Subject: Four-way tote shuttle for our rack systems

Hello,

We build tote warehouses for machine builders and logistics integrators. We need a battery-powered four-way tote shuttle: it runs along an aisle, changes to cross aisles by itself, and stores and fetches totes on both sides. We expect to take 300 a year.

Totes measure up to 600 × 400 × 300 mm and 50 kg, with the long side across the aisle. Shelves lie 110 mm above the rail. A stored tote must end at least 30 mm outside the shuttle's width, with an outstroke under 2 s.

Our racks are fixed. Aisle rails are 706 mm apart, centre to centre, with guide faces 760 mm apart that are interrupted at crossings. Cross rails are 900 mm apart at the same height; their 15 mm lips, which stop short of the aisle rails, have outer faces 936 mm apart. The shuttle may be 1,300 mm long and weigh 210 kg. Loaded, it must pass under 480 mm, also while it changes direction.

We need 3.5 m/s and 1.5 m/s² in the aisle, 1.8 m/s across it, and a change of direction within 2 s. It must stop within 3 mm of a shelf mark. The warehouses are dry, but rails get dusty; even then it must stop within 7.5 m of seeing an obstacle. It should carry at least 0.4 kWh and recharge unattended. Our fitters lift it with a four-leg sling, sometimes with a full tote aboard, with legs up to 45° from upright.

Our target price is €14,000. We know that you have machining, sheet-metal and welding shops, and regular suppliers of castings, forgings, extrusions, mouldings, pressings, gears, printed parts, coatings and electronics.

Please send us a concept.

Regards,
Purchasing, rack systems

**Design reasoning**

**What the rack and the tote ask for**

A full tote weighs 50 × 9.81 = 490 N. At a friction of 0.4, sliding it takes 196 N, or 100 N on each of two pushing points. I specify a shuttle of 170 kg. Adding up the pieces gives an estimate of 187 kg, so I size everything for 237 kg with the tote. If the frame rocks onto two diagonal wheels, each bears 237 × 9.81 / 2 = 1.16 kN.

The tote needs an open bay right across the shuttle. That leaves a housing at each end for wheels, drives and battery, and a shallow space under the deck, whose height of 110 mm is set by the shelves.

**Choices that shape the machine**

| Question | Taken | Also weighed | Why it loses |
|---|---|---|---|
| Aisle drive | one driven axle, 1 kW | two driven axles | a second motor and servo drive; one axle should still stop within 7.5 m |
| Change of direction | a second wheel set, let down | four swivelling wheels | four pivots, each with steering and drive; two lifts do the job |
| Lift | crank, half a turn | screw of 5 mm lead | eight turns for 40 mm, stopped by control at both ends |
| Reach | two stages of ±400 mm | one stage of ±800 mm | the slider would leave its 690 mm rail |
| Arm drive | one motor for both arms | a motor for each | a second drive, and the tote skews if they lose step |
| Hold on the tote | fingers behind its end | clamping its sides | at a friction of 0.3, 200 N of pull needs 333 N on each side, and arms that also move sideways |

The price decides the first and fifth rows.

**Two boxes and two tubes**

Each housing is a welded S235 box. Two 60 × 40 × 3 mm tubes join them across the 586 mm bay. With 500 N in the middle of a 780 mm wheelbase, each tube takes 250 × 780 / 4 = 49 N m on about 8,500 mm³: 6 MPa. The depth is there for stiffness, because the arm gears hang between these tubes and mesh with racks carried by the walls.

Dowel holes and threads, except the motor plate's, are made after welding. The axle seats are bored before it, so the through axle runs in self-aligning 2205 bearings. Each undriven wheel has a short axle in two 6205s.

The four lifting eyes are M12. An M8 eye of grade 80 would do, but a plain one looks the same and bears only about 100 kg at 45°, against 168 here; a plain M12 eye to DIN 580 bears 240. Its 20.5 mm thread goes through the 10 mm top bar and a 10 mm pad welded under it. The bar widens from 35 to 45 mm at the eyes, which seats the 30 mm collar where the ring turns clear of the arm's cap.

**Running and stopping in the aisle**

3,000 rpm through 5:1 and a 24 to 32 tooth belt turns a 170 mm wheel at 450 rpm: 4.0 m/s. Starting at 2 m/s² takes 237 × 2 = 474 N, plus about 46 N of rolling drag: 44 N m at the axle, against 20 rated and 60 peak. The peak would pull 60 / 0.0407 = 1.47 kN on the belt, 98% of the 1.5 kN that even the high-power 8M grade bears, and the brake acts through this belt too. I therefore limit the travel drive to 45 N m at the axle: 45 / 0.0407 = 1.1 kN, or 74%. That is still a third above the (237 × 1.5 + 46) × 0.085 = 34 N m that a start at 1.5 m/s² takes.

With about half the weight on the braked axle, 2 m/s² needs a friction of 0.45. At 0.3 the shuttle slows at about 1.4 m/s² and takes 16 / 2.8 = 5.7 m. With 0.2 s to respond, that is 6.5 m. The obstacle laser sees 12 m.

**Changing to the cross rails**

In each housing a 20 mm crank moves a carrier with two 110 mm wheels through 40 mm. The wheels start 20 mm above the rail and end by lifting the shuttle 20 mm. Half the weight, 1.16 kN on 20 mm, asks for 23 N m at mid-stroke; the worm gear motor gives 39 rated. Both ends are dead centres, so the motor doesn't hold the weight. Each carrier has its own 400 W drive to both wheels.

**Reaching the shelf from a narrow body**

A telescopic rail carries each stage. The middle plate has a train of five pinions; those at its ends roll along a fixed rack, and their twins drive the inner stage twice as far. Because of that doubling, 200 N at the tote asks for 400 N at the middle stages; the single 400 W motor gives 595 N rated.

The racks are 711 mm long, so at full stroke one of each pair of gears has run off. The gears stand 117 mm apart, and the twin still has 14 mm of rack. The end teeth sink on a 5° ramp, which draws a returning gear into step.

The rear finger's face goes from x −353 to +447 mm. Each finger is a bar of 14 × 6 mm. With 100 N at its tip, 99 mm from the hub, it sees 9,900 / 84 = 118 MPa. If the arm jams at its peak, two fingers take 300 N each, or 354 MPa. That would bend mild steel, so they are quenched and tempered 42CrMo4.

**What 300 a year allows**

Press tools and casting dies would be spread over a few hundred to a few thousand pieces a year, so I use laser blanks, brake bends and bar stock.

| Family | Material | Process and what it asks |
|---|---|---|
| Floors, walls, cheeks, end frames, top bars, eye pads, motor plate | S235 | laser-cut flat plates; all but the motor plate tapped after welding |
| Tubes | S235 | sawn stock sections, drilled |
| Lids, panels, switch brackets | DC01 | laser, straight bends, one rolled shoulder; powder-coated |
| Deck, tote guides, beams, arm caps and covers | stainless 304 | laser, bend; no coating for totes to wear off |
| Arm plates, cross members, bulkheads, motor slide | 6061-T6 | laser; holes drilled in jigs, dowel holes reamed |
| Wheel cores, bearing housings | 6061-T6 | turned; the seats would need machining anyway |
| Roller and finger blocks | 6061-T6 | milled from bar |
| Axles, shafts | C45 | turned |
| Wheel carriers, cranks | C45 | milled; cam slot hardened and ground |
| Racks, pinions | C45 | teeth cut and hardened |
| Motor pinion, gears, finger shafts, fingers | 42CrMo4 | hobbed; turned; laser-cut and milled |
| Treads, buffers | TPU | moulded, treads directly onto the cores |
| Nameplate, cable elbow | acrylic, PA12 | routed; printed from powder |

Motors, gearboxes, belts, rails, bearings, rollers, drives, sensors, battery and lifting eyes are bought.

**Feeding moving parts**

Fixed looms cross under the deck through grommets. Each arm's flat cable runs round a sheave of 16 mm radius on the middle stage. That stage moves half as far as the inner one, so the cable's length stays constant. A spring keeps it taut.

**Building and opening it**

The chassis is welded first. Then come the arm drive, deck, bench-built arms, aisle axles, electrics, cross modules, wheels and covers. With the lid, side panels and switch brackets off and the cables unplugged, a cross module comes out upward once its pull dowels and screws are out. The battery drops out from below. To change the travel belt, the motor is let down 24 mm, one wheel comes off and its bearing housing is pushed inward.

**Check against the brief**

| Target | Verdict |
|---|---|
| Length 1,300 mm | met: 1,145 over the buffers |
| Aisle rails 706, guide faces 760 mm | rails met: wheels 706 apart. Guides open: the rollers measure 760 over their outsides, which leaves no play. How far do your guide faces vary? The roller studs must move inward to suit |
| Cross rails 900, lips 936 mm | rails met: wheels 898 apart, 1 mm off centre on each rail. Lips open: the rollers stand exactly 936 apart, and the wheels leave 6 mm for a lip. We need its thickness and tolerance, as these rollers' studs must move outward to give play |
| 480 mm high, loaded | met: 110 + 300 + 20 = 430 while raised |
| 210 kg | to be tested: 170 specified, 187 estimated; I must raise the specified weight, within your 210, or take 17 kg out |
| Tote 600 × 400 × 300 mm, 50 kg, shelf at 110 mm | met: 416 between guides, 706 between fingers, deck at 110; sliding 50 kg takes 400 N of the arm drive's 595 |
| 30 mm outside the shuttle | met: 67 at the finger, 42 if a grip stands out 25 |
| Outstroke under 2 s | met: 0.8 / 1.25 + 1.25 / 2 = 1.3 s, starting and stopping at 2 m/s² on the motor's peak force, of whose 1,200 N the tote takes (196 + 100) × 2 = 592 |
| 3.5 m/s; 1.8 m/s across | met: 4.0 and 2.07 |
| 1.5 m/s² | met on clean rails, where it needs a friction of about 0.37; missed on dusty ones: about 1.2 at 0.3, as drag works against the start. Do you need 1.5 there too? It would take a second driven axle, with its motor and servo drive, and the battery, which hangs in that axle's way, would have to move |
| Stop within 7.5 m on dust | to be tested: 6.5 at a friction of 0.3 |
| Within 3 mm of a mark | to be tested |
| Direction change within 2 s | met: half a turn takes 1 s even if the crank spends all of it speeding up to 60 rpm and slowing down again |
| 0.4 kWh, unattended charging | met: 48 V × 12 Ah = 0.58 kWh, with contacts under the floor for a charging pad in the aisle |
| Sling lift with a full tote | eyes met: 1,650 N on each of two, 70% of the 240 kg that an eye bears at 45°. The stitch welds from the eye pads to the tubes have still to be sized for this pull |
| Dust | to be tested |
| 300 a year at €14,000 | not costed; served by single drives, laser blanks and stock sections. The parts list must be priced before release |

Two weak spots remain:

- The travel belt relies on the drive's limit of 45 N m. Suppliers must confirm the belt's 1.5 kN and the motor's peak.
- Keeping fingers out of the crank and cross belt is missed: a person can reach both through the floor openings, so the shuttle must be switched off before it is lifted. Sheet guards under the crank and round the belt must keep fingers out. The belt sinks through the floor opening with its carrier, so its guard must ride along; the clearance of both guards over the carrier's 40 mm stroke has to be worked out.

The model that follows doesn't have these guards yet. We will not release the shuttle for building until they are in. Nor will we release it before you have answered on the second driven axle, the guide faces and the lips.

design.py (build123d, millimetres) builds the pieces and their assembly, and ends with product, the parts list, where each made piece names the folder of its shop programs. Its other words: bodies: what moves as one, the first standing still; joins: how the copies of a body hold; joints: a tree, each at 0 in the pose drawn; stops: copies that meet at the end of a range; loops: pins that close a linkage; couples: gears, screws, belts and cables; rolls: how it runs on the floor; cables: drawn only; order: each copy with the way it comes from, and how far; show: about six seconds of the product at work; along: threaded on before the wire is fixed; carries: the load of its use; yearly: how many are made in a year; spec: the ratings, loads, sizes and flows of such a product; drives: what moves each axis; tools: tool points with their payload. Part 1 of 4:

FILE: design.py
"""Four-way tote shuttle. x runs across the aisle, y along it, z up from the rail top.

Housings and arms are laid out for the far end (+y) and turned half round for the near end.
Tapped holes are drawn at the thread's major diameter.
"""

import math
from collections import defaultdict

from build123d import *


# ---- Outside
END_Y = 560  # end face
BAY_Y = 293  # bay face of the inner wall
SKIN = 1.5
SIDE_X = 355  # inside of the side panels
BOTTOM_Z = 25
LID_Z = 329
CREASE_Z = 291
SEAM_Z = 242
SEAM = 1
SHOULDER_R = 97
SHOULDER_ANGLE = 50
SHOULDER_Y = END_Y - (LID_Z - CREASE_Z) / math.tan(math.radians(SHOULDER_ANGLE))  # where top and slope would meet
ROLL_Y = SHOULDER_Y - SHOULDER_R * math.tan(math.radians(SHOULDER_ANGLE / 2))
APRON_SCREWS = [(x, 281) for x in (-301, 0, 301)]
SKIRT_SCREWS = [(317, 298), (458, 298)]
SIDE_SCREWS = [(317, 284), (458, 284), (395, 184), (489, 108), (310, 148), (547, 40)]
SIDE_HOLES = [(317, 193), (317, 173), (553, 125), (553, 99)]
STRIP_L, STRIP_W, STRIP_Y, STRIP_SCREW_X = 566, 22, 315, 102
EYES = [(-308, 324), (308, 324)]  # far enough out for the ring to turn clear of the arm's cap
EYE_D, EYE_L, EYE_PAD = 12, 20.5, (30, 30, 10)  # DIN 580; the thread goes through the top bar and a pad under it
EYE_SHIM = (13, 30, 0.5)  # under the whole collar; its thickness is chosen so that the tight eye's ring points at the shuttle's middle
SLING_ANGLE = 45  # from upright, at most; the four legs meet over the shuttle's middle
BUFFERS = [(-312, 88), (312, 88)]
BUFFER_D, BUFFER_H, BUFFER_SLEEVE = 38, 12.5, (6.4, 8, 3)
NAME_L, NAME_H, NAME_Z, NAME_CORNER = 414, 84, 131, (28, 22)
NAME_T, NAME_DEPTH, NAME_RIM = 8, 6, 8
NAME_LAND, NAME_GLUE = 2, 1  # round a narrow land the rim is sunk for an elastic glue, on which the acrylic grows and shrinks
SCANNER_AT, SCANNER_WINDOW = (191, NAME_Z + 5), (20, 18)  # an opening in the end of the recess, beside the badge
PANEL_STUDS, STUD_NECK, STUD_HEAD, KEYHOLE_DROP = [(x, 234) for x in (-312, 0, 312)], 5.5, 9, 9
SWITCH_X, SWITCH_Y, SWITCH_Z = 287, 411, 325
BUTTON_PITCH, STOP_OFFSET, ANTENNA_X, CLINCH_HOLE = 35, 21, 281, 8.75
STANDOFF, STANDOFF_AF, STANDOFF_THREAD = 25, 7, 8
EDGE_BREAK = 0.3  # on every cut edge of a sheet or plate; it isn't drawn
LEAD_IN, LID_HOLE = 0.5, 5.5  # the lids' holes are wide, to take up the weldment's tolerance
CLEAR = {2: 2.4, 3: 3.4, 4: 4.5, 5: 5.5, 6: 6.6, 8: 9}
PITCH = {2: 0.4, 3: 0.5, 4: 0.7, 5: 0.8, 6: 1, 8: 1.25, 10: 1.5}

# ---- Welded chassis
WALL_T, CHEEK_T, FLOOR_T, FRAME_T = 4, 6, 3, 4
WALL_X, WALL_Y = SIDE_X - SEAM, BAY_Y + WALL_T  # the coated wall goes freely between the lid's skirts
CHEEK_X = SIDE_X - STANDOFF
INSIDE_X = CHEEK_X - CHEEK_T
FRAME_Y = END_Y - SKIN - FRAME_T
FLOOR_Z = BOTTOM_Z + FLOOR_T
FLOOR_OPENINGS = [(292, 430), (320, 462)]  # half width and inner edge: for the cross wheels, and for their guide rollers
TOP_Z = LID_Z - SKIN
BAR_L, BAR_W, BAR_T = 700, 35, 10
BAR_EAR = (84, 45)  # length and width at each eye; between them the bar stays narrow, for the cross motor to lift out past it
FRAME_TOP_Z = 288
TUBE_W, TUBE_H, TUBE_WALL, TUBE_X, TUBE_Z = 40, 60, 3, 323, 66
LOOM_X, LOOM_Z, LOOM_HOLE, LOOM_BORE = 190, 64, 40, 32

# ---- Deck and side beams
DECK_Z, DECK_T, DECK_X, DECK_Y, DECK_SLOPE = 110, 2, 350, 269, 30
BEAM_X = TUBE_X + TUBE_W / 2 + STANDOFF + SKIN
BEAM_Z, BEAM_FLANGE, BEAM_NOTCH = (34, 97), 22, (10, 4.5)
BEAM_SCREWS = [(-281, TUBE_Z), (-255, TUBE_Z), (0, 86), (255, TUBE_Z), (281, TUBE_Z)]  # the middle one stands 20 higher, on the tube's flat
MEMBER_SHIM = 1  # chosen to fill the gap between the welded tubes or cheeks
MEMBER_X, MEMBER_Y, MEMBER_T, MEMBER_Z = TUBE_X - TUBE_W / 2 - MEMBER_SHIM, 232, 12, 36
MEMBER_BOLTS_Z, MEMBER_BOLT_HOLE = (50, 82), 7
DOWEL_D, LONG_DOWEL, DOWEL_DEPTH, DOWEL_THREAD = 6, 16, 14, (4, 6)  # ISO 8735: a dowel in a blind hole is drawn by its thread
DOWEL_SLOT_W, MEMBER_NOTCH = DOWEL_D + 0.05, 17  # a notch in one end of each member rides on a dowel of the tube, and takes up the sawn bearers' length
BEARER, BEARERS_X = 20, (-290, -125, 125, 290)
BEARER_Z = DECK_Z - DECK_T - BEARER / 2
DECK_SCREWS = [(x, y) for x in (BEARERS_X[0], BEARERS_X[-1]) for y in (-160, 0, 160)]
LOAD_EYE_X = BEARERS_X[2] - BEARER / 2 - 6
TOTE_GUIDE_Y, TOTE_GUIDE_L, TOTE_GUIDE_H, TOTE_GUIDE_FLARE, TOTE_GUIDE_ANGLE, TOTE_GUIDE_CORNER = 208, 584, 22, 33, 20, 12
TOTE_GUIDE_FOOT, TOTE_GUIDE_SCREWS = 20, [(x, TOTE_GUIDE_Y + 12) for x in (-255, -85, 85, 255)]  # from under the deck

# ---- Aisle wheels
WHEEL_D, WHEEL_W, RIM_D, DISH_D, DISH_DEPTH = 170, 38, 144, 124, 9
AXLE_Y, AXLE_Z = 390, WHEEL_D / 2
ARCH_D = WHEEL_D + 6
TREAD_T, TREAD_SIDE = 6, 4
TREAD_KEYS, TREAD_KEY_D = 12, 4  # the tread is moulded through cross holes in the rim's crest
DISC_D, DISC_T, DISC_SCREW_R = 116, 2, 45
AXLE_D, AXLE_BODY_D, AXLE_HEAD, SPACER_D, SPACER_T = 25, 30, 5, 32, 4
WHEEL_HUB, NUT_POCKET_D, WASHER_D, WASHER_T = 21, 44, 34, 3
WHEEL_X = CHEEK_X + SPACER_T
WHEEL_KEY, PULLEY_KEY = (8, 7, 18), (8, 7, 28)  # DIN 6885
KEYWAY = {5: (3, 2.3), 6: (3.5, 2.8), 8: (4, 3.3)}  # DIN 6885: depth in the shaft and in the hub, by width
WHEEL_KEY_AT = SPACER_T + 9.5  # from the bearing to the middle of the key
SEAT = WHEEL_HUB - 0.5  # the axle ends short of the hub, so that the end screw clamps
HOUSING_L, HOUSING_D, HOUSING_FLANGE_D, HOUSING_FLANGE_T, HOUSING_SPIGOT, HOUSING_PCD, HOUSING_NECK = 44, 68, 96, 10, 6, 82, 46
BEARINGS = {6205: (25, 33.6, 52, 15), 2205: (25, 33.6, 52, 18), 6003: (17, 22.8, 35, 10), 6802: (15, 17.9, 24, 5), "F6802": (15, 17.9, 24, 5)}  # bore, inner ring, outside, width
BEARING_FLANGE_D, BEARING_FLANGE_T = 26, 1.1  # of an F6802
BEARING_W = BEARINGS[6205][3]
BEARING_PROUD = BEARINGS[2205][3] - BEARING_W  # the through axle's self-aligning bearings stand out of their housings
WAVE_WASHER_OD, WAVE_WASHER_ID, WAVE_WASHER_T, WAVE_WASHER_HIGH = 34.6, 29, 0.4, 1.7  # 3.8 high when free; behind the floating bearing of each cross shaft
BEARING_SHIM = (42, 52, 0.5)  # DIN 988; its thickness is chosen to set the axle's end play
SHIM_SEAT = BEARING_W + BEARING_SHIM[2]
SLIP, TIGHT, SNUG = 0.03, 0.01, 0.02  # off and on a shaft's diameter (f7, k6), and off a seat's (N7)
ROLLER_D, ROLLER_H, ROLLER_X, ROLLER_Y, ROLLER_Z = 44, 20, 358, 526, 30
BLOCK_Y, BLOCK_Z, BLOCK_STEP, BLOCK_T, BLOCK_SINK = (496, 540), (ROLLER_Z, 95), (512, 45), 44, 10
BLOCK_SCREWS = [(527, 86), (505, 86), (505, 61)]

# ---- Travel drive
BELT_8M = dict(pitch=8, width=30, teeth=60, pulleys=(24, 32), back=1.9, land=0.69, depth=3.4)
BELT_5M = dict(pitch=5, width=25, teeth=248, pulleys=(24, 40), back=1.2, land=0.57, depth=2.1)
MOTOR_PLATE_X, MOTOR_PLATE_T, SLIDE_T, TRAVEL_MOTOR_Y = 140, 6, 10, 350
SLIDE_X, SLIDE_BORE, SLIDE_RECESS = MOTOR_PLATE_X + MOTOR_PLATE_T, 48, 4
SLIDE_Y, SLIDE_Z, SLIDE_SLACKEN, SLIDE_TIGHTEN = (301, 396), (113, 302), 24, 3  # the motor goes down this far to free the belt, and up to tension it
SLIDE_BOLTS, JACK_SCREW = [(313, 126), (350, 126), (335, 267), (372, 267)], (SLIDE_X + SLIDE_T / 2, 315)
TRAVEL_BELT_X = SLIDE_X + SLIDE_T + 4
# The two belts hang on reinforced outputs: 1.1 kN on one that bears 4.2, and 0.95 kN on one that bears 2.8.
GEARBOX_90 = dict(frame=90, motor=80, pilot=68, circle=80, screw=6, shoulder=30, shaft=22)
GEARBOX_70 = dict(frame=70, motor=60, pilot=52, circle=62, screw=5, shoulder=22, shaft=16)
GEARBOX_60 = dict(frame=60, motor=60, pilot=40, circle=52, screw=5, shoulder=17, shaft=14)

# ---- Cross travel and wheel change
BULKHEAD_Y, BULKHEAD_T, BULKHEAD_BOLTS_Z = 468, 12, (195, 235, 275)
BULKHEAD_X, BULKHEAD_END_Z, BULKHEAD_DOWEL_Z = INSIDE_X - MEMBER_SHIM, (172, 298), 215
GUIDE_X, GUIDE_L, GUIDE_W, GUIDE_Z, GUIDE_PITCH, GUIDE_H = 75, 220, 15, 188, 60, 28
CARRIAGES_Z, CARRIAGE_W, CARRIAGE_HOLES = (155, 265), 34, 26  # two on each rail take the carrier's roll as a couple: 1.2 kN each, with one wheel bearing all
GUIDE_SINK, GUIDE_PLAY, CARRIAGE_PLAY = 2, 0.05, 0.15  # rails and carriages lie in grooves, whose flanks back up the screws; a carriage's width scatters by 0.08
GUIDE_Y = BULKHEAD_Y + BULKHEAD_T - GUIDE_SINK
CARRIER_Y, CARRIER_T, CARRIER_Z = GUIDE_Y + GUIDE_H - GUIDE_SINK, 8, (105, 287)
CROSS_D, CROSS_W, CROSS_RIM_D, CROSS_X, CROSS_Z, CROSS_MOTOR_X, CROSS_MOTOR_Z = 110, 26, 84, 230, 75, -174, 180
TENSIONER_X, TENSIONER_D, TENSIONER_L, TENSIONER_THROW = -126, 48, 32, 5
CROSS_ROLLER = (296, 490, 45)  # its stud's shoulder; the roller runs on the outside of a lip of the cross rail, 15 high
CROSS_BLOCK, CROSS_BLOCK_SCREWS = (30, 25, 56), (34, 48)
CROSS_HOUSING_Y = CARRIER_Y + HOUSING_SPIGOT
CROSS_BELT_Y = CROSS_HOUSING_Y + SPACER_T
CRANK_Z, THROW, CRANK_T, CRANK_BORE, CRANK_KEY, FOLLOWER_D = 215, 20, 20, 18, 6, 26
FOLLOWER_STUD, FOLLOWER_SHANK, FOLLOWER_PITCH = 23, 11, 1.25  # KR 26: a plain shank, then M10 fine
CAM_SLOT_L, CAM_SLOT_W = 2 * THROW + 16, FOLLOWER_D + 0.1
CRANK_Y = CARRIER_Y - 1 - CRANK_T
WORM_PILOT, WORM_CIRCLE, WORM_CENTRES = 60, 75, 40

# ---- Arms
STROKE = 400  # of each stage, each way: the rear fingers end 67 outside the guide rollers
RAIL_L, RAIL_W, RAIL_T = 690, 35, 17
FIXED_T, MIDDLE_T, INNER_T, COVER_T = 8, 10, 5, 2
FIXED_Y = BAY_Y - FIXED_T  # each plate's bay face
MIDDLE_Y = FIXED_Y - RAIL_T - MIDDLE_T
INNER_Y = MIDDLE_Y - RAIL_T - INNER_T
COVER_Y = INNER_Y - STANDOFF - COVER_T
PLATE_L, INNER_L = 704, 696
FIXED_Z, MIDDLE_Z, INNER_Z = (160, 290), (127, 280), (143, 308)
RAIL_1_Z, RAIL_2_Z = 185, 215
ROW_X = (-320, -160, 0, 160, 320)  # screws of rails and racks
PIN_X, PIN_D, PIN_L, PIN_PROUD = 240, 4, 8, 3.5  # their two dowels, which set the depth of every mesh
PIN_SLOT, PIN_SLOT_DEPTH = (6, PIN_D + 0.05), 4  # the second dowel stands in a slot, which takes up the scatter of their distance and the plate's growth in the warm
ARM_BOLTS = [(side * x, z) for side in (-1, 1) for x, z in ((100, 266), (212, 266), (212, 210))]  # clear of the motor, drives and board
ARM_DOWELS, ARM_SLOT_L = [(-180, 266), (180, 266)], 8  # the first is pressed into the fixed plate; the second is pressed into the wall, and stands in a slot of the plate
MODULE, PINION_TEETH, GEAR_TEETH, GEAR_W, GEAR_BORE, BACKLASH = 2, 20, 40, 12, 14, 0.1
HUB_D, PINION_HUB_L, GEAR_HUB_L = 30, 9, 16
GEAR_KEY, PINION_KEY, CLIP_GROOVE, CLIP_SLOT, CLIP_LAND = (5, 5, 25), (5, 5, 10), 13.4, 1.1, 1.2  # DIN 6885 keys, DIN 471 circlip
RACK_L, RACK_H, RACK_BACKLASH, RACK_SCREW = 711, 20, 0.2, 10.5  # the screws lie this far behind the pitch line
RACK_RAMP_X, RACK_RAMP = 334, 5  # from here the teeth sink at this angle: a pinion enters up to 0.8 out of time, and is drawn into step
PINION_R, GEAR_R = MODULE * PINION_TEETH / 2, MODULE * GEAR_TEETH / 2
SHAFT_Z, SHAFT_D, ARM_MOTOR_ANGLE = 84, 20, 13.67  # at this angle the motor's pinion is in time with the gears on both sides
GEAR_Y, GEAR_L = MIDDLE_Y - GEAR_W, GEAR_W + GEAR_HUB_L
SHAFT_X = (GEAR_R + PINION_R) * math.cos(math.radians(ARM_MOTOR_ANGLE))  # two cross shafts: one gear keeps the rack when it has run off the other
ARM_MOTOR_Z = SHAFT_Z - (GEAR_R + PINION_R) * math.sin(math.radians(ARM_MOTOR_ANGLE))
DOUBLER_Z, DOUBLER_SHIM, IDLER_HEAD, IDLER_SEAT, IDLER_RIB_D = 256, (GEAR_BORE, 18, 0.5), (19, 2.5), 17, 22
DOUBLER_ANGLES = (15.3, -2.7, 2.7, -15.3)  # from pinion to pinion: the three idlers clear the racks, and the end pairs stand 25 teeth apart
DOUBLER_BORE, _, DOUBLER_BEARING_D, DOUBLER_BEARING_W = BEARINGS[6802]
DOUBLER_SEAT, IDLER_PRESS = DOUBLER_BEARING_D - TIGHT, 0.05  # the thin rings take a light seat (K7), and the idlers' studs a heavy one (u7)
IDLER_GAP = MIDDLE_T / 2 + BEARING_FLANGE_T  # from the middle of the plate to an idler, and to the face of a flanged bearing
DOUBLER_GAP = IDLER_GAP + DOUBLER_SHIM[2]  # and to each end pinion
IDLER_SPACER = (DOUBLER_BORE, DOUBLER_SHIM[1], GEAR_W - 2 * DOUBLER_BEARING_W)
SHEAVE_X, SHEAVE_Z, SHEAVE_R, SHEAVE_FLANGE = 325, 302, 16, 3
GUARD_T, GUARD_SCREW = 1.5, 13
FLAT_T, FLAT_W = 1.5, 12  # the arm's flat cable stands on edge
FLAT_SLOT = (FLAT_T + 0.4, FLAT_W + 0.4)  # what the cable is threaded through, in its elbow and its anchor
ARM_CABLE_X, ARM_CABLE_HOLE_X, ARM_CABLE_HOLE, ARM_CABLE_BORE, ELBOW_SCREWS = 120, 165, 20, 15, (8, 17)
ANCHOR_L, ANCHOR_T, ANCHOR_TAB, ANCHOR_HOLE = 18, 1, 9, 2
ANCHOR_EYE, SPRING_L, SPRING_D, SPRING_WIRE, SPRING_ASIDE = 20, 50, 6, 0.7, 5
LANE_Y = MIDDLE_Y + MIDDLE_T / 2
LEDGE_Z, LEDGE_W, LEDGE_SCREWS = 293.5, 14, [(x, 282) for x in (-300, 0, 300)]  # the sheave runs off the ledge's end, and comes back clear above it
CAP_L, CAP_W, CAP_Z, CAP_LEG = 720, 50, 356, 38
CAP_SCREWS = [(x, 310) for x in (-270, -60, 60, 270)]
COVER_SCREWS = [(-315, 299), (-60, 299), (60, 299), (315, 299), (-246, 161), (0, 161), (246, 161)]  # sunk flush: the tote slides along the cover
COVER_TOP_SCREWS = [(x, INNER_Y + INNER_T / 2) for x in (-306, 306)]
COVER_Z, COVER_END_Z = INNER_Z[0] - COVER_T, 186
FINGER_Y, FINGER_Z, FINGER_L, FINGER_W, FINGER_T, FINGER_HUB = 224, 164, 112, 14, 6, 26
FINGER_BLOCK, FINGER_BOLTS = (24, 40, 29), 30  # thick, high, long
FINGER_PLATE_T, FINGER_PILOT = 3, 11
FINGER_X = INNER_L / 2 - FINGER_BLOCK[2] - FINGER_PLATE_T  # face of the gearmotor
FINGER_BUSH, FINGER_SQUARE, FINGER_CIRCLE = (12, 16, 20), 10, 17
FINGER_BUSH_AT, FINGER_AT, FINGER_SET_AT = 12.9, 37, 7.5  # along the shaft from the gearmotor's face
FINGER_SWING, STOP_PIN, STOP_PIN_AT, STOP_NOTCH = 90, (3, 8), 3.5, 7  # a pin in the shaft swings in a notch of the block
FINGER_BOSS_D, FINGER_BOSS_T, FINGER_CAP_D, FINGER_CAP_T = 22, 4, 20, 3
FINGER_END = FINGER_AT + FINGER_T + 0.1  # the cap is screwed tight on the shaft, and leaves the finger this play

# ---- Electrics
CASE_L, CASE_W, CASE_HOLES = 150, 85, (136, 64)
CASE_X, CASE_Z, ARM_DRIVE_AT = 265, 215, (-20, 78)
BOARD_L, BOARD_W, BOARD_T, BOARD_HOLES, BOARD_Z, BOARD_POST = 150, 90, 1.6, (140, 80), 255, 10
BOARD_PLUGS = {"buttons": (50, 36), "drives": (25, 36), "stop": (0, 36), "far arm": (-25, 36), "near arm": (-52, 36), "radio": (40, -36), "battery": (10, -36), "coil": (-20, -36), "supply": (-50, -36)}
RADIO_AT, RADIO_HOLES, RELAY_AT, CHARGE_GUARD_AT = (150, 239), 84, (-150, 239), (162, 140)
BATTERY, BATTERY_AT, BATTERY_HOLES = (250, 85, 176), (-5, 348.5), (296, 46)
BATTERY_PLUGS, LUG_T = {"minus": 66, "plus": 96, "charge": 126, "data": 156}, 3
FLOOR_UNIT_X, FLOOR_UNIT_Y, FUSE_Y, FLOOR_UNIT_HOLES = 245, 322, 392, 64
PAD_AT, PAD_WINDOW, PAD_POLES, SENSOR_HOLES = (-184, 408), (44, 16), 24, 60  # both poles run in the free lane between the battery and the cross wheels
POLE_D, POLE_Z = 8, 18  # the charging pad lies in an aisle; its ramped strips stand 22 high, and press the poles in by 4
SCANNER, CROSS_MARK_Z, SCANNER_CABLE, SCANNER_CABLE_HOLE = (48, 24, 68), 90, (135, SCANNER_AT[1]), 16
RELAY, MARK_SENSOR, CHARGE_GUARD = (72, 52, 32), (48, 24, 20), (48, 30, 22)
SIDE_LASER, SIDE_LASER_AT, SIDE_LASER_HOLES = (24, 40, 20), (317, 183), 14  # it looks out through two holes of the side panel
MARK_AT, MARK_CABLE_Z, MARK_CABLE_HOLE, MARK_EYE_X = (150, 58), 80, 10, 356  # on a tube, over the aisle rail
BARREL_D, HOME_AT, HOME_Y, GAP_AT = 12, (-170, 150), MIDDLE_Y + MIDDLE_T + 8, (-312, 117)  # the home sensor's face stands 2 off its flag
GAP_ANGLE, GAP_HOLE, GAP_PROUD = 20, 18, 16  # each gap beam slants outward, and crosses the tote's lane from x 355 to 400, where it is cut off
GAP_BEND_X, GAP_ARM, GAP_BRACKET_W, GAP_FOOT, GAP_LUGS = -284, 26, 24, 20, [(12, -6), (12, 6)]
BRACKET_L, BRACKET_T, BRACKET_SCREWS = 102, 2, [(SWITCH_Y - 18, 309), (SWITCH_Y + 18, 309)]
TOTE = (548, 388, 250)
SLACK = FINGER_X + FINGER_AT - (TOTE[0] / 2 - 9) - 0.5  # from a finger to the tote's ribs
PUSHED = 2 * STROKE - SLACK

LOW, HIGH = (Align.CENTER, Align.CENTER, Align.MIN), (Align.CENTER, Align.CENTER, Align.MAX)
CUT = Mode.SUBTRACT


# ======== Sketching aids

def span(x0, x1, y0, y1, radius=0, mode=Mode.ADD):
    with Locations(((x0 + x1) / 2, (y0 + y1) / 2)):
        if radius:
            RectangleRounded(x1 - x0, y1 - y0, radius, mode=mode)
        else:
            Rectangle(x1 - x0, y1 - y0, mode=mode)


def block(x0, x1, y0, y1, z0, z1, mode=Mode.ADD):
    with Locations(((x0 + x1) / 2, (y0 + y1) / 2, (z0 + z1) / 2)):
        Box(x1 - x0, y1 - y0, z1 - z0, mode=mode)


def holes(points, d):
    with Locations(*points):
        Circle(d / 2, mode=CUT)


def grid(centre, across, up):
    return list(dict.fromkeys((centre[0] + i * across / 2, centre[1] + k * up / 2) for i in (-1, 1) for k in (-1, 1)))


def ring(centre, d, count=4, start=45):
    turns = [math.radians(start + k * 360 / count) for k in range(count)]
    return [(centre[0] + d / 2 * math.cos(a), centre[1] + d / 2 * math.sin(a)) for a in turns]


def row(z):
    return [(x, z) for x in ROW_X]


def pins(z):
    return grid((0, z), 2 * PIN_X, 0)


def pin_slot(point, way):
    """A blind slot along x, for a second dowel."""
    with BuildSketch(Plane(aim(point, way))) as slot:
        SlotOverall(*PIN_SLOT)
    extrude(slot.sketch, amount=PIN_SLOT_DEPTH, mode=CUT)


def aim(point, way, side=None):
    """A place whose z points along way; its x points up, unless side says otherwise."""
    return Plane(point, x_dir=side or ((1, 0, 0) if way[2] else (0, 0, 1)), z_dir=way).location


def drill(points, way, d, depth, point=True):
    """Holes that run from points along way; a blind one ends in the drill's cone."""
    with Locations(*[aim(p, way) for p in points]):
        Cylinder(d / 2, depth, align=LOW, mode=CUT)
        if point:
            with Locations((0, 0, depth)):
                Cone(d / 2, 0, 0.3 * d, align=LOW, mode=CUT)


def tap(points, way, d, depth):
    """Blind tapped holes, drilled two pitches deeper than the thread."""
    drill(points, way, d - PITCH[d], depth + 2 * PITCH[d])
    drill(points, way, d, depth, point=False)


def countersink(points, z, d):
    """For ISO 10642 heads, in a face that looks up at height z."""
    with Locations(*[(x, y, z) for x, y in points]):
        CounterSinkHole(CLEAR[d] / 2, 1.12 * d, counter_sink_angle=90)


def lead_in(points, way, d):
    """Chamfers the mouths of bores that take a bearing, a bush or a shaft."""
    with Locations(*[aim(p, way) for p in points]):
        Cone(d / 2 + LEAD_IN, d / 2 - LEAD_IN, 2 * LEAD_IN, align=LOW, mode=CUT)


def turned(profile):
    """A half section of (radius, z) points, to revolve about z."""
    with BuildSketch(Plane.XZ) as section:
        Polygon(*profile, align=None)
    return section.sketch


def folded(points, t, radii, plane):
    """Section of a sheet that lies t to the left of the line through points, with these inside radii at its bends."""
    line = [Vector(p) for p in points]
    ways = [(b - a).normalized() for a, b in zip(line, line[1:])]
    lefts = [Vector(-w.Y, w.X) for w in [ways[0], *ways, ways[-1]]]
    back = [p + (a + b) * (t / (1 + a.dot(b))) for p, a, b in zip(line, lefts, lefts[1:])]
    with BuildSketch(plane) as section:
        Polygon(*line, *back[::-1], align=None)
        for k, r in enumerate(radii, 1):
            outer, inner = (line[k], back[k]) if ways[k - 1].cross(ways[k]).Z > 0 else (back[k], line[k])
            fillet(section.vertices().sort_by_distance(outer)[0], r + t)
            fillet(section.vertices().sort_by_distance(inner)[0], r)
    return section.sketch


def keyseats(places, d, key):
    """Closed keyways along z in the +x side of a shaft."""
    width, _, length = key
    with BuildSketch(Plane.YZ.offset(d / 2 - KEYWAY[width][0])) as seats:
        with Locations(*[(0, z) for z in places]):
            SlotOverall(length, width, rotation=90)
    extrude(seats.sketch, amount=d / 2, mode=CUT)


def keyed_bore(d, width, length):
    with BuildSketch() as bore:
        Circle(d / 2)
        span(0, d / 2 + KEYWAY[width][1], -width / 2, width / 2)
    extrude(bore.sketch, amount=length, mode=CUT)


def clip_grooves(places):
    for z in places:
        revolve(turned([(CLIP_GROOVE / 2, z), (GEAR_BORE, z), (GEAR_BORE, z + CLIP_SLOT), (CLIP_GROOVE / 2, z + CLIP_SLOT)]), Axis.Z, mode=CUT)


def belt_track(wheels):
    """For wheels (x, y, pitch radius) in clockwise order, the radius negative on the belt's back: the heading on which it comes to each, its turn there, and the straight run after it."""
    runs = []
    for (x0, y0, r0), (x1, y1, r1) in zip(wheels, wheels[1:] + wheels[:1]):
        centres = math.hypot(x1 - x0, y1 - y0)
        lean = math.asin((r0 - r1) / centres)
        runs.append((math.atan2(y1 - y0, x1 - x0) - lean, centres * math.cos(lean)))
    return [(runs[k - 1][0], math.copysign(math.copysign(1, r) * (runs[k - 1][0] - runs[k][0]) % math.tau, r), runs[k][1]) for k, (_, _, r) in enumerate(wheels)]


def belt_length(wheels):
    return sum(r * turn + run for (_, _, r), (_, turn, run) in zip(wheels, belt_track(wheels)))


def taut(belt, wheels_at, low, high):
    """The wheels, with the one that tensions the belt at the height that its length asks for."""
    spare = lambda z: belt["pitch"] * belt["teeth"] - belt_length(wheels_at(z))
    while high - low > 1e-6:
        middle = (low + high) / 2
        low, high = (middle, high) if spare(middle) * spare(low) > 0 else (low, middle)
    return wheels_at(low)


def pitch_radius(belt, which):
    return belt["pulleys"][which] * belt["pitch"] / math.tau


def doubler_train():
    """The five pinions of a middle stage: x, z and the angle of a tooth, each in time with the one before."""
    x = -PINION_R * sum(math.cos(math.radians(a)) for a in DOUBLER_ANGLES)
    train = [(x, DOUBLER_Z, -90 - math.degrees(x / PINION_R))]
    for a in DOUBLER_ANGLES:
        x, z, tooth = train[-1]
        train.append((x + 2 * PINION_R * math.cos(math.radians(a)), z + 2 * PINION_R * math.sin(math.radians(a)), 2 * a - tooth + 180 + 180 / PINION_TEETH))
    return train


TRAVEL_WHEELS = taut(BELT_8M, lambda z: [(TRAVEL_MOTOR_Y, z, pitch_radius(BELT_8M, 0)), (AXLE_Y, AXLE_Z, pitch_radius(BELT_8M, 1))], 150, 260)
CROSS_WHEELS = taut(BELT_5M, lambda z: [(CROSS_MOTOR_X, CROSS_MOTOR_Z, pitch_radius(BELT_5M, 0)), (TENSIONER_X, z, -TENSIONER_D / 2 - BELT_5M["back"]),
                                        (CROSS_X, CROSS_Z, pitch_radius(BELT_5M, 1)), (-CROSS_X, CROSS_Z, pitch_radius(BELT_5M, 1))], 115, 160)
TRAVEL_MOTOR_Z, TENSIONER_Z, DOUBLERS = TRAVEL_WHEELS[0][1], CROSS_WHEELS[1][1], doubler_train()
PULLEY_8M_L, PULLEY_5M_L = BELT_8M["width"] + 6, BELT_5M["width"] + 5
CASE_SCREWS = {side: grid((side * CASE_X, CASE_Z), *CASE_HOLES[::-1]) for side in (-1, 1)}
FLOOR_UNIT_SCREWS = {side: grid((side * FLOOR_UNIT_X, FLOOR_UNIT_Y), FLOOR_UNIT_HOLES, 0) for side in (-1, 1)}
FUSE_SCREWS = grid((FLOOR_UNIT_X, FUSE_Y), FLOOR_UNIT_HOLES, 0)
PAD_SCREWS, BATTERY_SCREWS = grid(PAD_AT, FLOOR_UNIT_HOLES, 0), grid(BATTERY_AT, *BATTERY_HOLES)
BOARD_POSTS = grid((0, BOARD_Z), *BOARD_HOLES)
STRIP_SCREWS = grid((0, STRIP_Y), 2 * STRIP_SCREW_X, 0)
BULKHEAD_BOLTS = [(BULKHEAD_Y + BULKHEAD_T / 2, z) for z in BULKHEAD_BOLTS_Z]
BULKHEAD_DOWEL, BULKHEAD_REST = ((BULKHEAD_Y + BULKHEAD_T / 2, z) for z in (BULKHEAD_DOWEL_Z, BULKHEAD_END_Z[0] - DOWEL_D / 2 - 0.2))
CROSS_ROLLER_SCREWS = [(side * CROSS_ROLLER[0], CROSS_ROLLER[2] + z) for side in (-1, 1) for z in CROSS_BLOCK_SCREWS]
TENSIONER_SCREW, SIDE_LASER_SCREWS = (TENSIONER_X + TENSIONER_THROW, TENSIONER_Z), grid(SIDE_LASER_AT, SIDE_LASER_HOLES, 0)
GUIDE_HOLES = [(k - 1.5) * GUIDE_PITCH for k in range(4)]
GUIDE_SCREWS = [(x, GUIDE_Z + z) for x in (-GUIDE_X, GUIDE_X) for z in GUIDE_HOLES]
CARRIAGE_SCREWS = [p for x in (-GUIDE_X, GUIDE_X) for z in CARRIAGES_Z for p in grid((x, z), CARRIAGE_HOLES, CARRIAGE_HOLES)]
GAP_SCREWS = [(GAP_BEND_X + x, GAP_AT[1] + z) for x, z in GAP_LUGS]
FINGER_BLOCK_SCREWS = grid((0, FINGER_Z), INNER_L - FINGER_BLOCK[2], FINGER_BOLTS)
ARM_CABLE_HOLES, LOOM_HOLES = grid((0, SHEAVE_Z), 2 * ARM_CABLE_HOLE_X, 0), grid((0, LOOM_Z), 2 * LOOM_X, 0)
SPRING_POST_X, SPRING_Y = ARM_CABLE_X + ANCHOR_EYE + SPRING_L, LANE_Y + SHEAVE_R - SPRING_ASIDE
DRIVE_RACK_Z, FIXED_RACK_Z, INNER_RACK_Z = SHAFT_Z + GEAR_R, DOUBLER_Z - PINION_R, DOUBLER_Z + PINION_R  # pitch lines


# ======== Chassis. Flat pieces are drawn on z = 0, with the shuttle's width or length along x and its height along y.

def make_far_floor():
    with BuildPart() as floor:
        with BuildSketch():
            span(-CHEEK_X, CHEEK_X, WALL_Y, FRAME_Y)
            for x, y in FLOOR_OPENINGS:
                span(-x, x, y, END_Y + 20, 12, CUT)
            holes(FLOOR_UNIT_SCREWS[1], 3)
        extrude(amount=FLOOR_T)
    return floor.part


def make_near_floor():
    with BuildPart() as floor:
        add(make_far_floor())
        with BuildSketch():
            with Locations(BATTERY_AT):
                RectangleRounded(BATTERY[0] + 18, BATTERY[1] + 4, 5)  # the battery goes in and out from below
            with Locations(*BATTERY_SCREWS):
                Circle(CLINCH_HOLE / 2)
            with Locations(PAD_AT):
                RectangleRounded(*PAD_WINDOW, 5)
            with Locations(*FLOOR_UNIT_SCREWS[-1], *FUSE_SCREWS, *PAD_SCREWS):
                Circle(3 / 2)
        extrude(amount=FLOOR_T, mode=CUT)
    return floor.part


def make_inner_wall():
    with BuildPart() as wall:
        with BuildSketch():
            span(-WALL_X, WALL_X, BOTTOM_Z, TOP_Z, 3)
            holes(ARM_BOLTS, CLEAR[6])
            holes(ARM_DOWELS[:1], DOWEL_D)
            holes(ARM_DOWELS[1:], DOWEL_D - SNUG)
            holes(CAP_SCREWS + grid((0, SHEAVE_Z), 2 * SPRING_POST_X, 0), 4)
            holes(CASE_SCREWS[-1] + CASE_SCREWS[1] + grid(ARM_DRIVE_AT, *CASE_HOLES) + BOARD_POSTS + GAP_SCREWS, 3)
            holes(grid(RADIO_AT, 0, RADIO_HOLES) + grid(RELAY_AT, 0, RADIO_HOLES) + grid(CHARGE_GUARD_AT, 0, FLOOR_UNIT_HOLES), 3)
            holes([HOME_AT], BARREL_D)
            holes([GAP_AT], GAP_HOLE)
            holes(LOOM_HOLES, LOOM_HOLE)
            holes(ARM_CABLE_HOLES, ARM_CABLE_HOLE)
        extrude(amount=WALL_T)
    return wall.part


def make_cheek():
    top = TOP_Z - BAR_T
    with BuildPart() as cheek:
        with BuildSketch():
            Polygon((WALL_Y, FLOOR_Z), (FRAME_Y, FLOOR_Z), (FRAME_Y, FRAME_TOP_Z), (FRAME_Y - 50, top), (WALL_Y, top), align=None)
            span(325, 450, 198, 272, 15, CUT)
            span(488, 535, 140, 272, 15, CUT)
            holes([(AXLE_Y, AXLE_Z)], HOUSING_D)
            holes(ring((AXLE_Y, AXLE_Z), HOUSING_PCD) + BLOCK_SCREWS, 6)
            holes(SIDE_SCREWS + SKIRT_SCREWS + BRACKET_SCREWS, 4)
            holes(SIDE_LASER_SCREWS, 3)
            holes(BULKHEAD_BOLTS, CLEAR[6])
            holes([BULKHEAD_DOWEL, BULKHEAD_REST], DOWEL_D - SNUG)
        extrude(amount=CHEEK_T)
    return cheek.part


def make_end_frame():
    with BuildPart() as frame:
        with BuildSketch():
            span(-CHEEK_X, CHEEK_X, BOTTOM_Z, FRAME_TOP_Z)
            span(-298, 298, 47, 214, 10, CUT)
            span(-298, -16, 190, 270, 10, CUT)
            span(16, 298, 190, 270, 10, CUT)
            holes(APRON_SCREWS, 4)
            holes(BUFFERS, CLINCH_HOLE)
            with Locations(*[(x, z - KEYHOLE_DROP / 2) for x, z in PANEL_STUDS]):  # keyholes
                SlotCenterToCenter(KEYHOLE_DROP, STUD_NECK + 0.5, rotation=90, mode=CUT)
            holes([(x, z - KEYHOLE_DROP) for x, z in PANEL_STUDS], STUD_HEAD + 1)
        extrude(amount=FRAME_T)
    return frame.part


def make_top_bar():
    with BuildPart() as bar:
        with BuildSketch():
            span(-BAR_L / 2, BAR_L / 2, WALL_Y, WALL_Y + BAR_W)
            for x, _ in EYES:
                span(x - BAR_EAR[0] / 2, x + BAR_EAR[0] / 2, WALL_Y, WALL_Y + BAR_EAR[1])
            holes(EYES, EYE_D)
            holes(STRIP_SCREWS, 4)
        extrude(amount=BAR_T)
        countersink([JACK_SCREW], BAR_T, 5)
    return bar.part


def make_eye_pad():
    """It is welded under the top bar, and tapped together with it."""
    with BuildPart() as pad:
        with BuildSketch():
            Rectangle(*EYE_PAD[:2])
            holes([(0, 0)], EYE_D)
        extrude(amount=EYE_PAD[2])
    return pad.part


def make_connecting_tube():
    with BuildPart() as tube:
        with BuildSketch(Plane.XZ):
            RectangleRounded(TUBE_W, TUBE_H, 2 * TUBE_WALL)
            RectangleRounded(TUBE_W - 2 * TUBE_WALL, TUBE_H - 2 * TUBE_WALL, TUBE_WALL, mode=CUT)
        extrude(amount=BAY_Y, both=True)
        drill([(TUBE_W / 2, y, z - TUBE_Z) for y, z in BEAM_SCREWS + grid(MARK_AT, SENSOR_HOLES, 0)], (-1, 0, 0), 3, TUBE_WALL, point=False)
        drill([(TUBE_W / 2, MARK_AT[0], MARK_CABLE_Z - TUBE_Z)], (-1, 0, 0), MARK_CABLE_HOLE, TUBE_W, point=False)
        dowels = [(TUBE_W / 2, side * (MEMBER_Y + MEMBER_T / 2), 0) for side in (-1, 1)]
        drill(dowels[:1], (-1, 0, 0), DOWEL_D, TUBE_W, point=False)
        drill(dowels[1:], (-1, 0, 0), DOWEL_D - SNUG, TUBE_W, point=False)
        bolts = [(TUBE_W / 2, side * (MEMBER_Y + MEMBER_T / 2), z - TUBE_Z) for side in (-1, 1) for z in MEMBER_BOLTS_Z]
        drill(bolts, (-1, 0, 0), MEMBER_BOLT_HOLE, TUBE_W, point=False)
        drill(bolts + dowels, (-1, 0, 0), 12, TUBE_WALL, point=False)  # the heads pass through, and bear on the inner wall
    return tube.part


def make_motor_plate():
    """The gearbox passes through its open mouth."""
    r, top = GEARBOX_90["frame"] / 2 + 2, TOP_Z - BAR_T
    with BuildPart() as plate:
        with BuildSketch():
            Polygon((WALL_Y, FLOOR_Z), (365, FLOOR_Z), (365, TRAVEL_MOTOR_Z), (385, TRAVEL_MOTOR_Z), (385, 280), (WALL_Y + BAR_W, top), (WALL_Y, top), align=None)
            span(TRAVEL_MOTOR_Y - r, END_Y, TRAVEL_MOTOR_Z - r - SLIDE_SLACKEN, TRAVEL_MOTOR_Z + r + SLIDE_TIGHTEN, 25, CUT)
            span(315, 349, 48, 105, 12, CUT)
            holes(SLIDE_BOLTS, 6)
        extrude(amount=MOTOR_PLATE_T)
    return plate.part


def make_motor_slide():
    """It carries the travel motor on its pilot; a jack screw draws it up, and four screws in slots clamp it."""
    centre, (y0, y1), (z0, z1) = (TRAVEL_MOTOR_Y, TRAVEL_MOTOR_Z), SLIDE_Y, SLIDE_Z
    with BuildPart() as slide:
        with BuildSketch() as flat:
            Polygon((y0, z0), (363, z0), (y1, 165), (y1, 250), (385, z1), (y0, z1), align=None)
            fillet(flat.vertices(), 5)
            holes([centre], SLIDE_BORE)
            holes(ring(centre, GEARBOX_90["circle"]), CLEAR[6])
            with Locations(*[(y, z + (SLIDE_SLACKEN - SLIDE_TIGHTEN) / 2) for y, z in SLIDE_BOLTS]):
                SlotCenterToCenter(SLIDE_SLACKEN + SLIDE_TIGHTEN, 7, rotation=90, mode=CUT)
        extrude(amount=SLIDE_T)
        drill([(*centre, 0)], (0, 0, 1), GEARBOX_90["pilot"], SLIDE_RECESS, point=False)
        lead_in([(*centre, 0)], (0, 0, 1), GEARBOX_90["pilot"])
        tap([(JACK_SCREW[1], z1, SLIDE_T / 2)], (0, -1, 0), 5, 20)
    return slide.part


def dowel_slot(centre, length):
    """Its flanks set the height, and leave the dowel free along x."""
    with BuildSketch() as slot:
        with Locations(centre):
            SlotOverall(length, DOWEL_SLOT_W)
    return slot.sketch


def member_notch():
    return dowel_slot((-MEMBER_X, TUBE_Z), 2 * MEMBER_NOTCH)


def make_cross_member():
    """The bearings' seats open toward the middle of the shuttle, and let the outer rings slide; the gears run on the upper face."""
    _, _, outside, width = BEARINGS[6003]
    motor, shafts = (0, ARM_MOTOR_Z), grid((0, SHAFT_Z), 2 * SHAFT_X, 0)
    with BuildPart() as member:
        with BuildSketch():
            span(-MEMBER_X, MEMBER_X, MEMBER_Z, DECK_Z - DECK_T)
            holes(shafts, outside - 4)
            holes([motor], GEARBOX_60["pilot"])
            holes(LOOM_HOLES, LOOM_HOLE)
            holes([(x, BEARER_Z) for x in BEARERS_X], CLEAR[6])
            for side in (-1, 1):
                span(side * 122 - 32, side * 122 + 32, 48, 82, 12, CUT)
        extrude(amount=MEMBER_T)
        drill([(x, z, 0) for x, z in shafts], (0, 0, 1), outside + SNUG, width, point=False)
        lead_in([(x, z, 0) for x, z in shafts], (0, 0, 1), outside + SNUG)
        lead_in([(*motor, 0)], (0, 0, 1), GEARBOX_60["pilot"])
        countersink(ring(motor, GEARBOX_60["circle"]), MEMBER_T, 5)
        for side in (-1, 1):
            tap([(side * MEMBER_X, z, MEMBER_T / 2) for z in MEMBER_BOLTS_Z], (-side, 0, 0), 6, 15)
        drill([(MEMBER_X, TUBE_Z, MEMBER_T / 2)], (-1, 0, 0), DOWEL_D - SNUG, DOWEL_DEPTH)
        extrude(member_notch(), amount=MEMBER_T, mode=CUT)
    return member.part


def make_member_shim():
    with BuildPart() as shim:
        with BuildSketch():
            Rectangle(MEMBER_T, TUBE_H - 4 * TUBE_WALL)
            holes([(0, z - TUBE_Z) for z in (*MEMBER_BOLTS_Z, TUBE_Z)], CLEAR[6])
        extrude(amount=MEMBER_SHIM)
    return shim.part


def make_deck_bearer():
    with BuildPart() as bearer:
        Box(BEARER, 2 * MEMBER_Y, BEARER)
        for side in (-1, 1):
            tap([(0, side * MEMBER_Y, 0)], (0, -side, 0), 6, 15)
        drill([(0, y, BEARER / 2) for _, y in DECK_SCREWS[:3]], (0, 0, -1), 3, BEARER, point=False)
        drill([(BEARER / 2, y, 0) for y in (30, 55)], (-1, 0, 0), 3, BEARER, point=False)  # load sensor
    return bearer.part

def make_deck():
    drop = (BEAM_X - DECK_X) * math.tan(math.radians(DECK_SLOPE))
    with BuildPart() as deck:
        extrude(folded([(BEAM_X, -drop), (DECK_X, 0), (-DECK_X, 0), (-BEAM_X, -drop)], DECK_T, [DECK_T] * 2, Plane.XZ), amount=DECK_Y, both=True)
        with BuildSketch():
            with Locations(*grid((0, 0), 2 * SHAFT_X, 2 * GEAR_Y + GEAR_W)):
                RectangleRounded(2 * GEAR_R, GEAR_W + 8, 3)
            with Locations((LOAD_EYE_X, 42.5)):
                Circle(7)
            with Locations(*[(x, side * y) for x, y in TOTE_GUIDE_SCREWS for side in (-1, 1)]):
                Circle(CLEAR[3] / 2)
        extrude(amount=-DECK_T, mode=CUT)
        with Locations(*DECK_SCREWS):
            CounterSinkHole(CLEAR[3] / 2, 3.36, counter_sink_angle=90)
    return deck.part


def make_tote_guide():
    """Its face lies on z = 0; the foot reaches back under the arm, and the ends flare to lead the tote in."""
    half, low, top, flare = TOTE_GUIDE_L / 2, DECK_Z + 2 * DECK_T, DECK_Z + TOTE_GUIDE_H, math.radians(TOTE_GUIDE_ANGLE)
    tip, back = half + TOTE_GUIDE_FLARE * math.cos(flare), TOTE_GUIDE_FLARE * math.sin(flare)
    with BuildPart() as guide:
        extrude(folded([(-tip, back), (-half, 0), (half, 0), (tip, back)], DECK_T, [DECK_T] * 2, Plane.XZ.offset(-low)), amount=top - low, dir=(0, 1, 0))
        upper = guide.edges().group_by(Axis.Y)[-1].sort_by(Axis.X)
        chamfer([upper[0], upper[-1]], TOTE_GUIDE_CORNER)
        extrude(folded([(DECK_Z, TOTE_GUIDE_FOOT), (DECK_Z, 0), (top, 0)], DECK_T, [DECK_T], Plane.YZ), amount=half - 2 * DECK_T, both=True)
        drill([(x, DECK_Z, y - TOTE_GUIDE_Y) for x, y in TOTE_GUIDE_SCREWS], (0, 1, 0), 3, DECK_T, point=False)
    return guide.part


def make_side_beam():
    low, high = BEAM_Z
    with BuildPart() as beam:
        extrude(folded([(-BEAM_FLANGE, low), (0, low), (0, high), (-BEAM_FLANGE, high)], SKIN, [SKIN] * 2, Plane.XZ), amount=BAY_Y - 0.5, both=True)
        drill([(0, y, z) for y, z in BEAM_SCREWS], (-1, 0, 0), CLEAR[3], SKIN, point=False)
        drill([(MARK_EYE_X - BEAM_X, MARK_AT[0], low)], (0, 0, 1), 10, SKIN, point=False)  # the mark sensor looks down through it
        with Locations(*[(0, side * (BAY_Y - 0.5), low) for side in (-1, 1)]):  # the lower flange ends short of the housings
            Box(3 * BEAM_FLANGE, 2 * BEAM_NOTCH[0], 2 * BEAM_NOTCH[1], mode=CUT)
    return beam.part


# ======== Covers

def lid(openings):
    """One sheet: flat top, two skirts, rolled shoulder and apron."""
    outside, hem, start = SIDE_X + SKIN, CREASE_Z + SEAM / 2, BAY_Y + SEAM / 2
    profile = [(END_Y, SEAM_Z + SEAM / 2), (END_Y, CREASE_Z), (SHOULDER_Y, LID_Z), (start, LID_Z)]
    with BuildPart() as sheet:
        extrude(folded(profile, SKIN, [SKIN, SHOULDER_R - SKIN], Plane.YZ), amount=SIDE_X - SKIN, both=True)
        extrude(folded([(outside, hem), (outside, LID_Z), (-outside, LID_Z), (-outside, hem)], SKIN, [SKIN] * 2, Plane.XZ.offset(-start)), amount=ROLL_Y - start, dir=(0, 1, 0))
        with BuildSketch(Plane.YZ.offset(SIDE_X), Plane.YZ.offset(-outside)):  # the skirts run on under the shoulder
            with Locations((ROLL_Y, LID_Z - SHOULDER_R)):
                Circle(SHOULDER_R)
            span(ROLL_Y, END_Y - 3, hem, LID_Z - 2 * SKIN, mode=Mode.INTERSECT)
        extrude(amount=SKIN)
        for side in (-1, 1):
            drill([(side * outside, y, z) for y, z in SKIRT_SCREWS], (-side, 0, 0), LID_HOLE, SKIN, point=False)
        drill([(x, END_Y, z) for x, z in APRON_SCREWS], (0, -1, 0), LID_HOLE, SKIN, point=False)
        for points, d in [(STRIP_SCREWS, LID_HOLE), (EYES, 33), ([(ANTENNA_X, SWITCH_Y)], 16), openings]:
            drill([(x, y, LID_Z) for x, y in points], (0, 0, -1), d, SKIN, point=False)
    return sheet.part


def make_near_lid():
    return lid(([(-SWITCH_X, SWITCH_Y + k * BUTTON_PITCH) for k in (-1, 0, 1)], 27))


def make_far_lid():
    return lid(([(-SWITCH_X, SWITCH_Y + STOP_OFFSET)], 48))


def make_lid_strip():
    with BuildPart() as strip:
        with BuildSketch():
            RectangleRounded(STRIP_L, STRIP_W, 2)
            holes(grid((0, 0), 2 * STRIP_SCREW_X, 0), CLEAR[4])
        extrude(amount=SKIN)
    return strip.part


def nameplate_outline(grow=0):
    (dx, dy), x, y = NAME_CORNER, NAME_L / 2 + grow, NAME_H / 2 + grow
    return [(x, y - dy), (x - dx, y), (dx - x, y), (-x, y - dy), (-x, dy - y), (dx - x, -y), (x - dx, -y), (x, dy - y)]


def make_end_panel():
    with BuildPart() as panel:
        with BuildSketch():
            span(-SIDE_X + 0.3, SIDE_X - 0.3, BOTTOM_Z, SEAM_Z - SEAM / 2, 1)
            with Locations((0, NAME_Z)):
                Polygon(*nameplate_outline(), align=None, mode=CUT)
            holes(BUFFERS, CLEAR[6])
        extrude(amount=SKIN)
    return panel.part


def make_nameplate():
    """The scanner's beam passes through an opening in its floor."""
    with BuildPart() as plate:
        with BuildSketch():
            Polygon(*nameplate_outline(NAME_RIM), align=None)
        extrude(amount=-NAME_T)
        with BuildSketch():
            Polygon(*nameplate_outline(NAME_RIM), align=None)
            Polygon(*nameplate_outline(NAME_LAND), align=None, mode=CUT)
        extrude(amount=-NAME_GLUE, mode=CUT)
        with BuildSketch() as recess:
            Polygon(*nameplate_outline(), align=None)
            fillet(recess.vertices(), 8)
        extrude(amount=-NAME_DEPTH, mode=CUT)
        with BuildSketch():
            with Locations((-SCANNER_AT[0], SCANNER_AT[1] - NAME_Z)):
                RectangleRounded(*SCANNER_WINDOW, 4)
        extrude(amount=-NAME_T, mode=CUT)
    return plate.part


def make_side_panel():
    with BuildPart() as panel:
        with BuildSketch():
            span(BAY_Y + SEAM / 2, END_Y, BOTTOM_Z, CREASE_Z - SEAM / 2, 1)
            holes([(AXLE_Y, AXLE_Z)], ARCH_D)
            span(BLOCK_Y[0] - 1, BLOCK_Y[1] + 1, 0, BLOCK_Z[1] + 1, 1, CUT)
            span(AXLE_Y, BLOCK_Y[1], 0, BLOCK_STEP[1], mode=CUT)
            span(BLOCK_Y[0], ROLLER_Y + ROLLER_D / 2 + 2, 0, ROLLER_Z + 1, 1, CUT)
            holes(SIDE_SCREWS + SIDE_HOLES, CLEAR[4])
        extrude(amount=SKIN)
    return panel.part


def make_buffer():
    r, bore, seat, draft = BUFFER_D / 2, BUFFER_SLEEVE[1] / 2 + 0.05, BUFFER_SLEEVE[2], 0.25
    with BuildPart() as buffer:
        revolve(turned([(bore, 0), (r, 0), (r - draft, BUFFER_H), (6 + draft, BUFFER_H), (6, seat), (bore + draft, seat)]), Axis.Z)
        revolve(turned([(8.5, 0), (15, 0), (15 - draft, BUFFER_H - 4), (8.5 + draft, BUFFER_H - 4)]), Axis.Z, mode=CUT)  # cored out from behind
        fillet(buffer.edges().group_by(Axis.Z)[-1].sort_by(SortBy.RADIUS)[-1], 1.5)
    return buffer.part


def switch_bracket(x, offsets, d):
    """Its leg lies on the cheek, at x = 0; the switches stand under the holes in the lid."""
    with BuildPart() as bracket:
        extrude(folded([(0, -22), (0, 0), (-64, 0)], BRACKET_T, [BRACKET_T], Plane.XZ), amount=BRACKET_L / 2 + 1, both=True)
        drill([(0, y - SWITCH_Y, z - SWITCH_Z) for y, z in BRACKET_SCREWS], (-1, 0, 0), CLEAR[4], BRACKET_T, point=False)
        drill([(x - INSIDE_X, y, 0) for y in offsets], (0, 0, -1), d, BRACKET_T, point=False)
    return bracket.part


def make_button_bracket():
    return switch_bracket(SWITCH_X, [-BUTTON_PITCH, 0, BUTTON_PITCH], 19.2)


def make_stop_bracket():
    return switch_bracket(SWITCH_X, [-STOP_OFFSET], 22.3)


def make_antenna_bracket():
    return switch_bracket(ANTENNA_X, [0], CLINCH_HOLE)


def gap_seat():
    """On the gap bracket: the middle of the sensor's hole, on the face toward the wall."""
    return Rot(0, GAP_ANGLE, 0) * Pos(-GAP_ARM, 0, 0)


def make_gap_bracket():
    """Its foot lies on the wall, at z = 0; the leg aims the sensor outward."""
    leg, slant = GAP_ARM + GAP_BRACKET_W / 2, math.radians(GAP_ANGLE)
    with BuildPart() as bracket:
        extrude(folded([(-leg * math.cos(slant), leg * math.sin(slant)), (0, 0), (GAP_FOOT, 0)], BRACKET_T, [BRACKET_T], Plane.XZ), amount=GAP_BRACKET_W / 2, both=True)
        drill([(x, y, 0) for x, y in GAP_LUGS], (0, 0, 1), CLEAR[3], BRACKET_T, point=False)
        with Locations(gap_seat()):
            Cylinder(BARREL_D / 2 + 0.15, BRACKET_T, align=LOW, mode=CUT)
    return bracket.part


# ======== Wheels and axles

def make_bearing_housing():
    r, seat, neck = HOUSING_D / 2, (BEARINGS[6205][2] - SNUG) / 2, HOUSING_NECK / 2
    spigot, flange, back = r - SLIP / 2, HOUSING_FLANGE_D / 2, HOUSING_SPIGOT + HOUSING_FLANGE_T
    with BuildPart() as housing:
        revolve(turned([(seat + 0.5, 0), (spigot - 0.5, 0), (spigot, 0.5), (spigot, HOUSING_SPIGOT), (flange, HOUSING_SPIGOT), (flange, back), (r, back), (r, HOUSING_L - 0.5), (r - 0.5, HOUSING_L),
                        (seat + 0.5, HOUSING_L), (seat, HOUSING_L - 0.5), (seat, HOUSING_L - BEARING_W), (neck, HOUSING_L - BEARING_W), (neck, SHIM_SEAT), (seat, SHIM_SEAT), (seat, 0.5)]), Axis.Z)
        with Locations((0, 0, back)), PolarLocations(HOUSING_PCD / 2, 4, 45):
            Hole(CLEAR[6] / 2)
    return housing.part


def rim(d, rim_d, width):
    """The face that is blasted and primed for the tread: a crest under the tread keys it sideways and keeps its wall even."""
    r, crest = rim_d / 2, d / 2 - TREAD_T
    return [(r, 0), (r, TREAD_SIDE), (crest, TREAD_SIDE + 1), (crest, width - TREAD_SIDE - 1), (r, width - TREAD_SIDE), (r, width)]


def tread_keys(d):
    """Where the tread runs through the crest, which keys it against turning."""
    return PolarLocations(d / 2 - TREAD_T - TREAD_KEY_D, TREAD_KEYS, 180 / TREAD_KEYS)


def wheel_core(d, rim_d, width, dish):
    bore, pocket = AXLE_D / 2, NUT_POCKET_D / 2
    face = [(DISH_D / 2 + 3, width), (DISH_D / 2, width - 3), (DISH_D / 2, width - dish), (pocket, width - dish)] if dish else [(pocket, width)]
    with BuildPart() as core:
        revolve(turned([(bore + 0.5, 0), *rim(d, rim_d, width), *face, (pocket, WHEEL_HUB), (bore, WHEEL_HUB), (bore, 0.5)]), Axis.Z)
        keyed_bore(AXLE_D, WHEEL_KEY[0], WHEEL_HUB)
        with tread_keys(d):
            Cylinder(TREAD_KEY_D / 2, width, align=LOW, mode=CUT)
        if dish:
            tap([(x, y, width - dish) for x, y in ring((0, 0), 2 * DISC_SCREW_R, 3, 0)], (0, 0, -1), 3, 7)
            with PolarLocations(42, 6, 30):
                Hole(10)  # to save weight
    return core.part


def make_wheel_core():
    return wheel_core(WHEEL_D, RIM_D, WHEEL_W, DISH_DEPTH)


def make_cross_wheel_core():
    return wheel_core(CROSS_D, CROSS_RIM_D, CROSS_W, 0)


def tyre(d, rim_d, width):
    """Polyurethane, moulded onto its core; crowned a little, which gives the mould its draft."""
    r, edge, crown, land = d / 2, 2, 0.3, 2.5
    with BuildPart() as tread:
        revolve(turned([(r - crown - edge, 0), (r - crown, edge), (r, width / 2 - land), (r, width / 2 + land), (r - crown, width - edge), (r - crown - edge, width), *rim(d, rim_d, width)[::-1]]), Axis.Z)
        with tread_keys(d):
            Cylinder(TREAD_KEY_D / 2, width, align=LOW)
    return tread.part


def make_wheel_tyre():
    return tyre(WHEEL_D, RIM_D, WHEEL_W)


def make_cross_wheel_tyre():
    return tyre(CROSS_D, CROSS_RIM_D, CROSS_W)


def make_wheel_disc():
    with BuildPart() as disc:
        with BuildSketch():
            Circle(DISC_D / 2)
            holes(ring((0, 0), 2 * DISC_SCREW_R, 3, 0), CLEAR[3])
        extrude(amount=DISC_T)
    return disc.part


def sleeve(bore, outside, length):
    with BuildPart() as part:
        with BuildSketch():
            Circle(outside / 2)
            Circle(bore / 2, mode=CUT)
        extrude(amount=length)
    return part.part


def make_wheel_spacer():
    return sleeve(AXLE_D + 0.2, SPACER_D, SPACER_T)


def make_bearing_spacer():
    return sleeve(AXLE_D + 0.2, SPACER_D, HOUSING_L - 2 * BEARING_W)


def make_end_washer():
    return sleeve(CLEAR[8], WASHER_D, WASHER_T)


def axle_end(start, seat=SEAT):
    """From a bearing seat that ends at start, over the spacer and the hub's seat, to the axis."""
    tight, slip, end = (AXLE_D + TIGHT) / 2, (AXLE_D - SLIP) / 2, start + SPACER_T + seat
    return [(tight, start), (slip, start + 1), (slip, end - 0.5), (slip - 0.5, end), (0, end)]


def flipped(profile):
    return [(r, -z) for r, z in profile[::-1]]


def make_stub_axle():
    with BuildPart() as axle:
        revolve(turned([(0, -AXLE_HEAD), (SPACER_D / 2 - 0.5, -AXLE_HEAD), (SPACER_D / 2, 0.5 - AXLE_HEAD), (SPACER_D / 2, 0), ((AXLE_D + TIGHT) / 2, 0), *axle_end(HOUSING_L)]), Axis.Z)
        keyseats([HOUSING_L + WHEEL_KEY_AT], AXLE_D, WHEEL_KEY)
        tap([(0, 0, HOUSING_L + SPACER_T + SEAT)], (0, 0, -1), 8, 16)
    return axle.part


def make_cross_axle():
    half, pulley_seat = HOUSING_L / 2, PULLEY_5M_L - 0.5
    with BuildPart() as axle:
        revolve(turned(flipped(axle_end(half)) + axle_end(half, pulley_seat)), Axis.Z)
        keyseats([-half - WHEEL_KEY_AT, half + SPACER_T + PULLEY_5M_L / 2], AXLE_D, WHEEL_KEY)
        tap([(0, 0, -half - SPACER_T - SEAT)], (0, 0, 1), 8, 16)
        tap([(0, 0, half + SPACER_T + pulley_seat)], (0, 0, -1), 8, 16)
    return axle.part
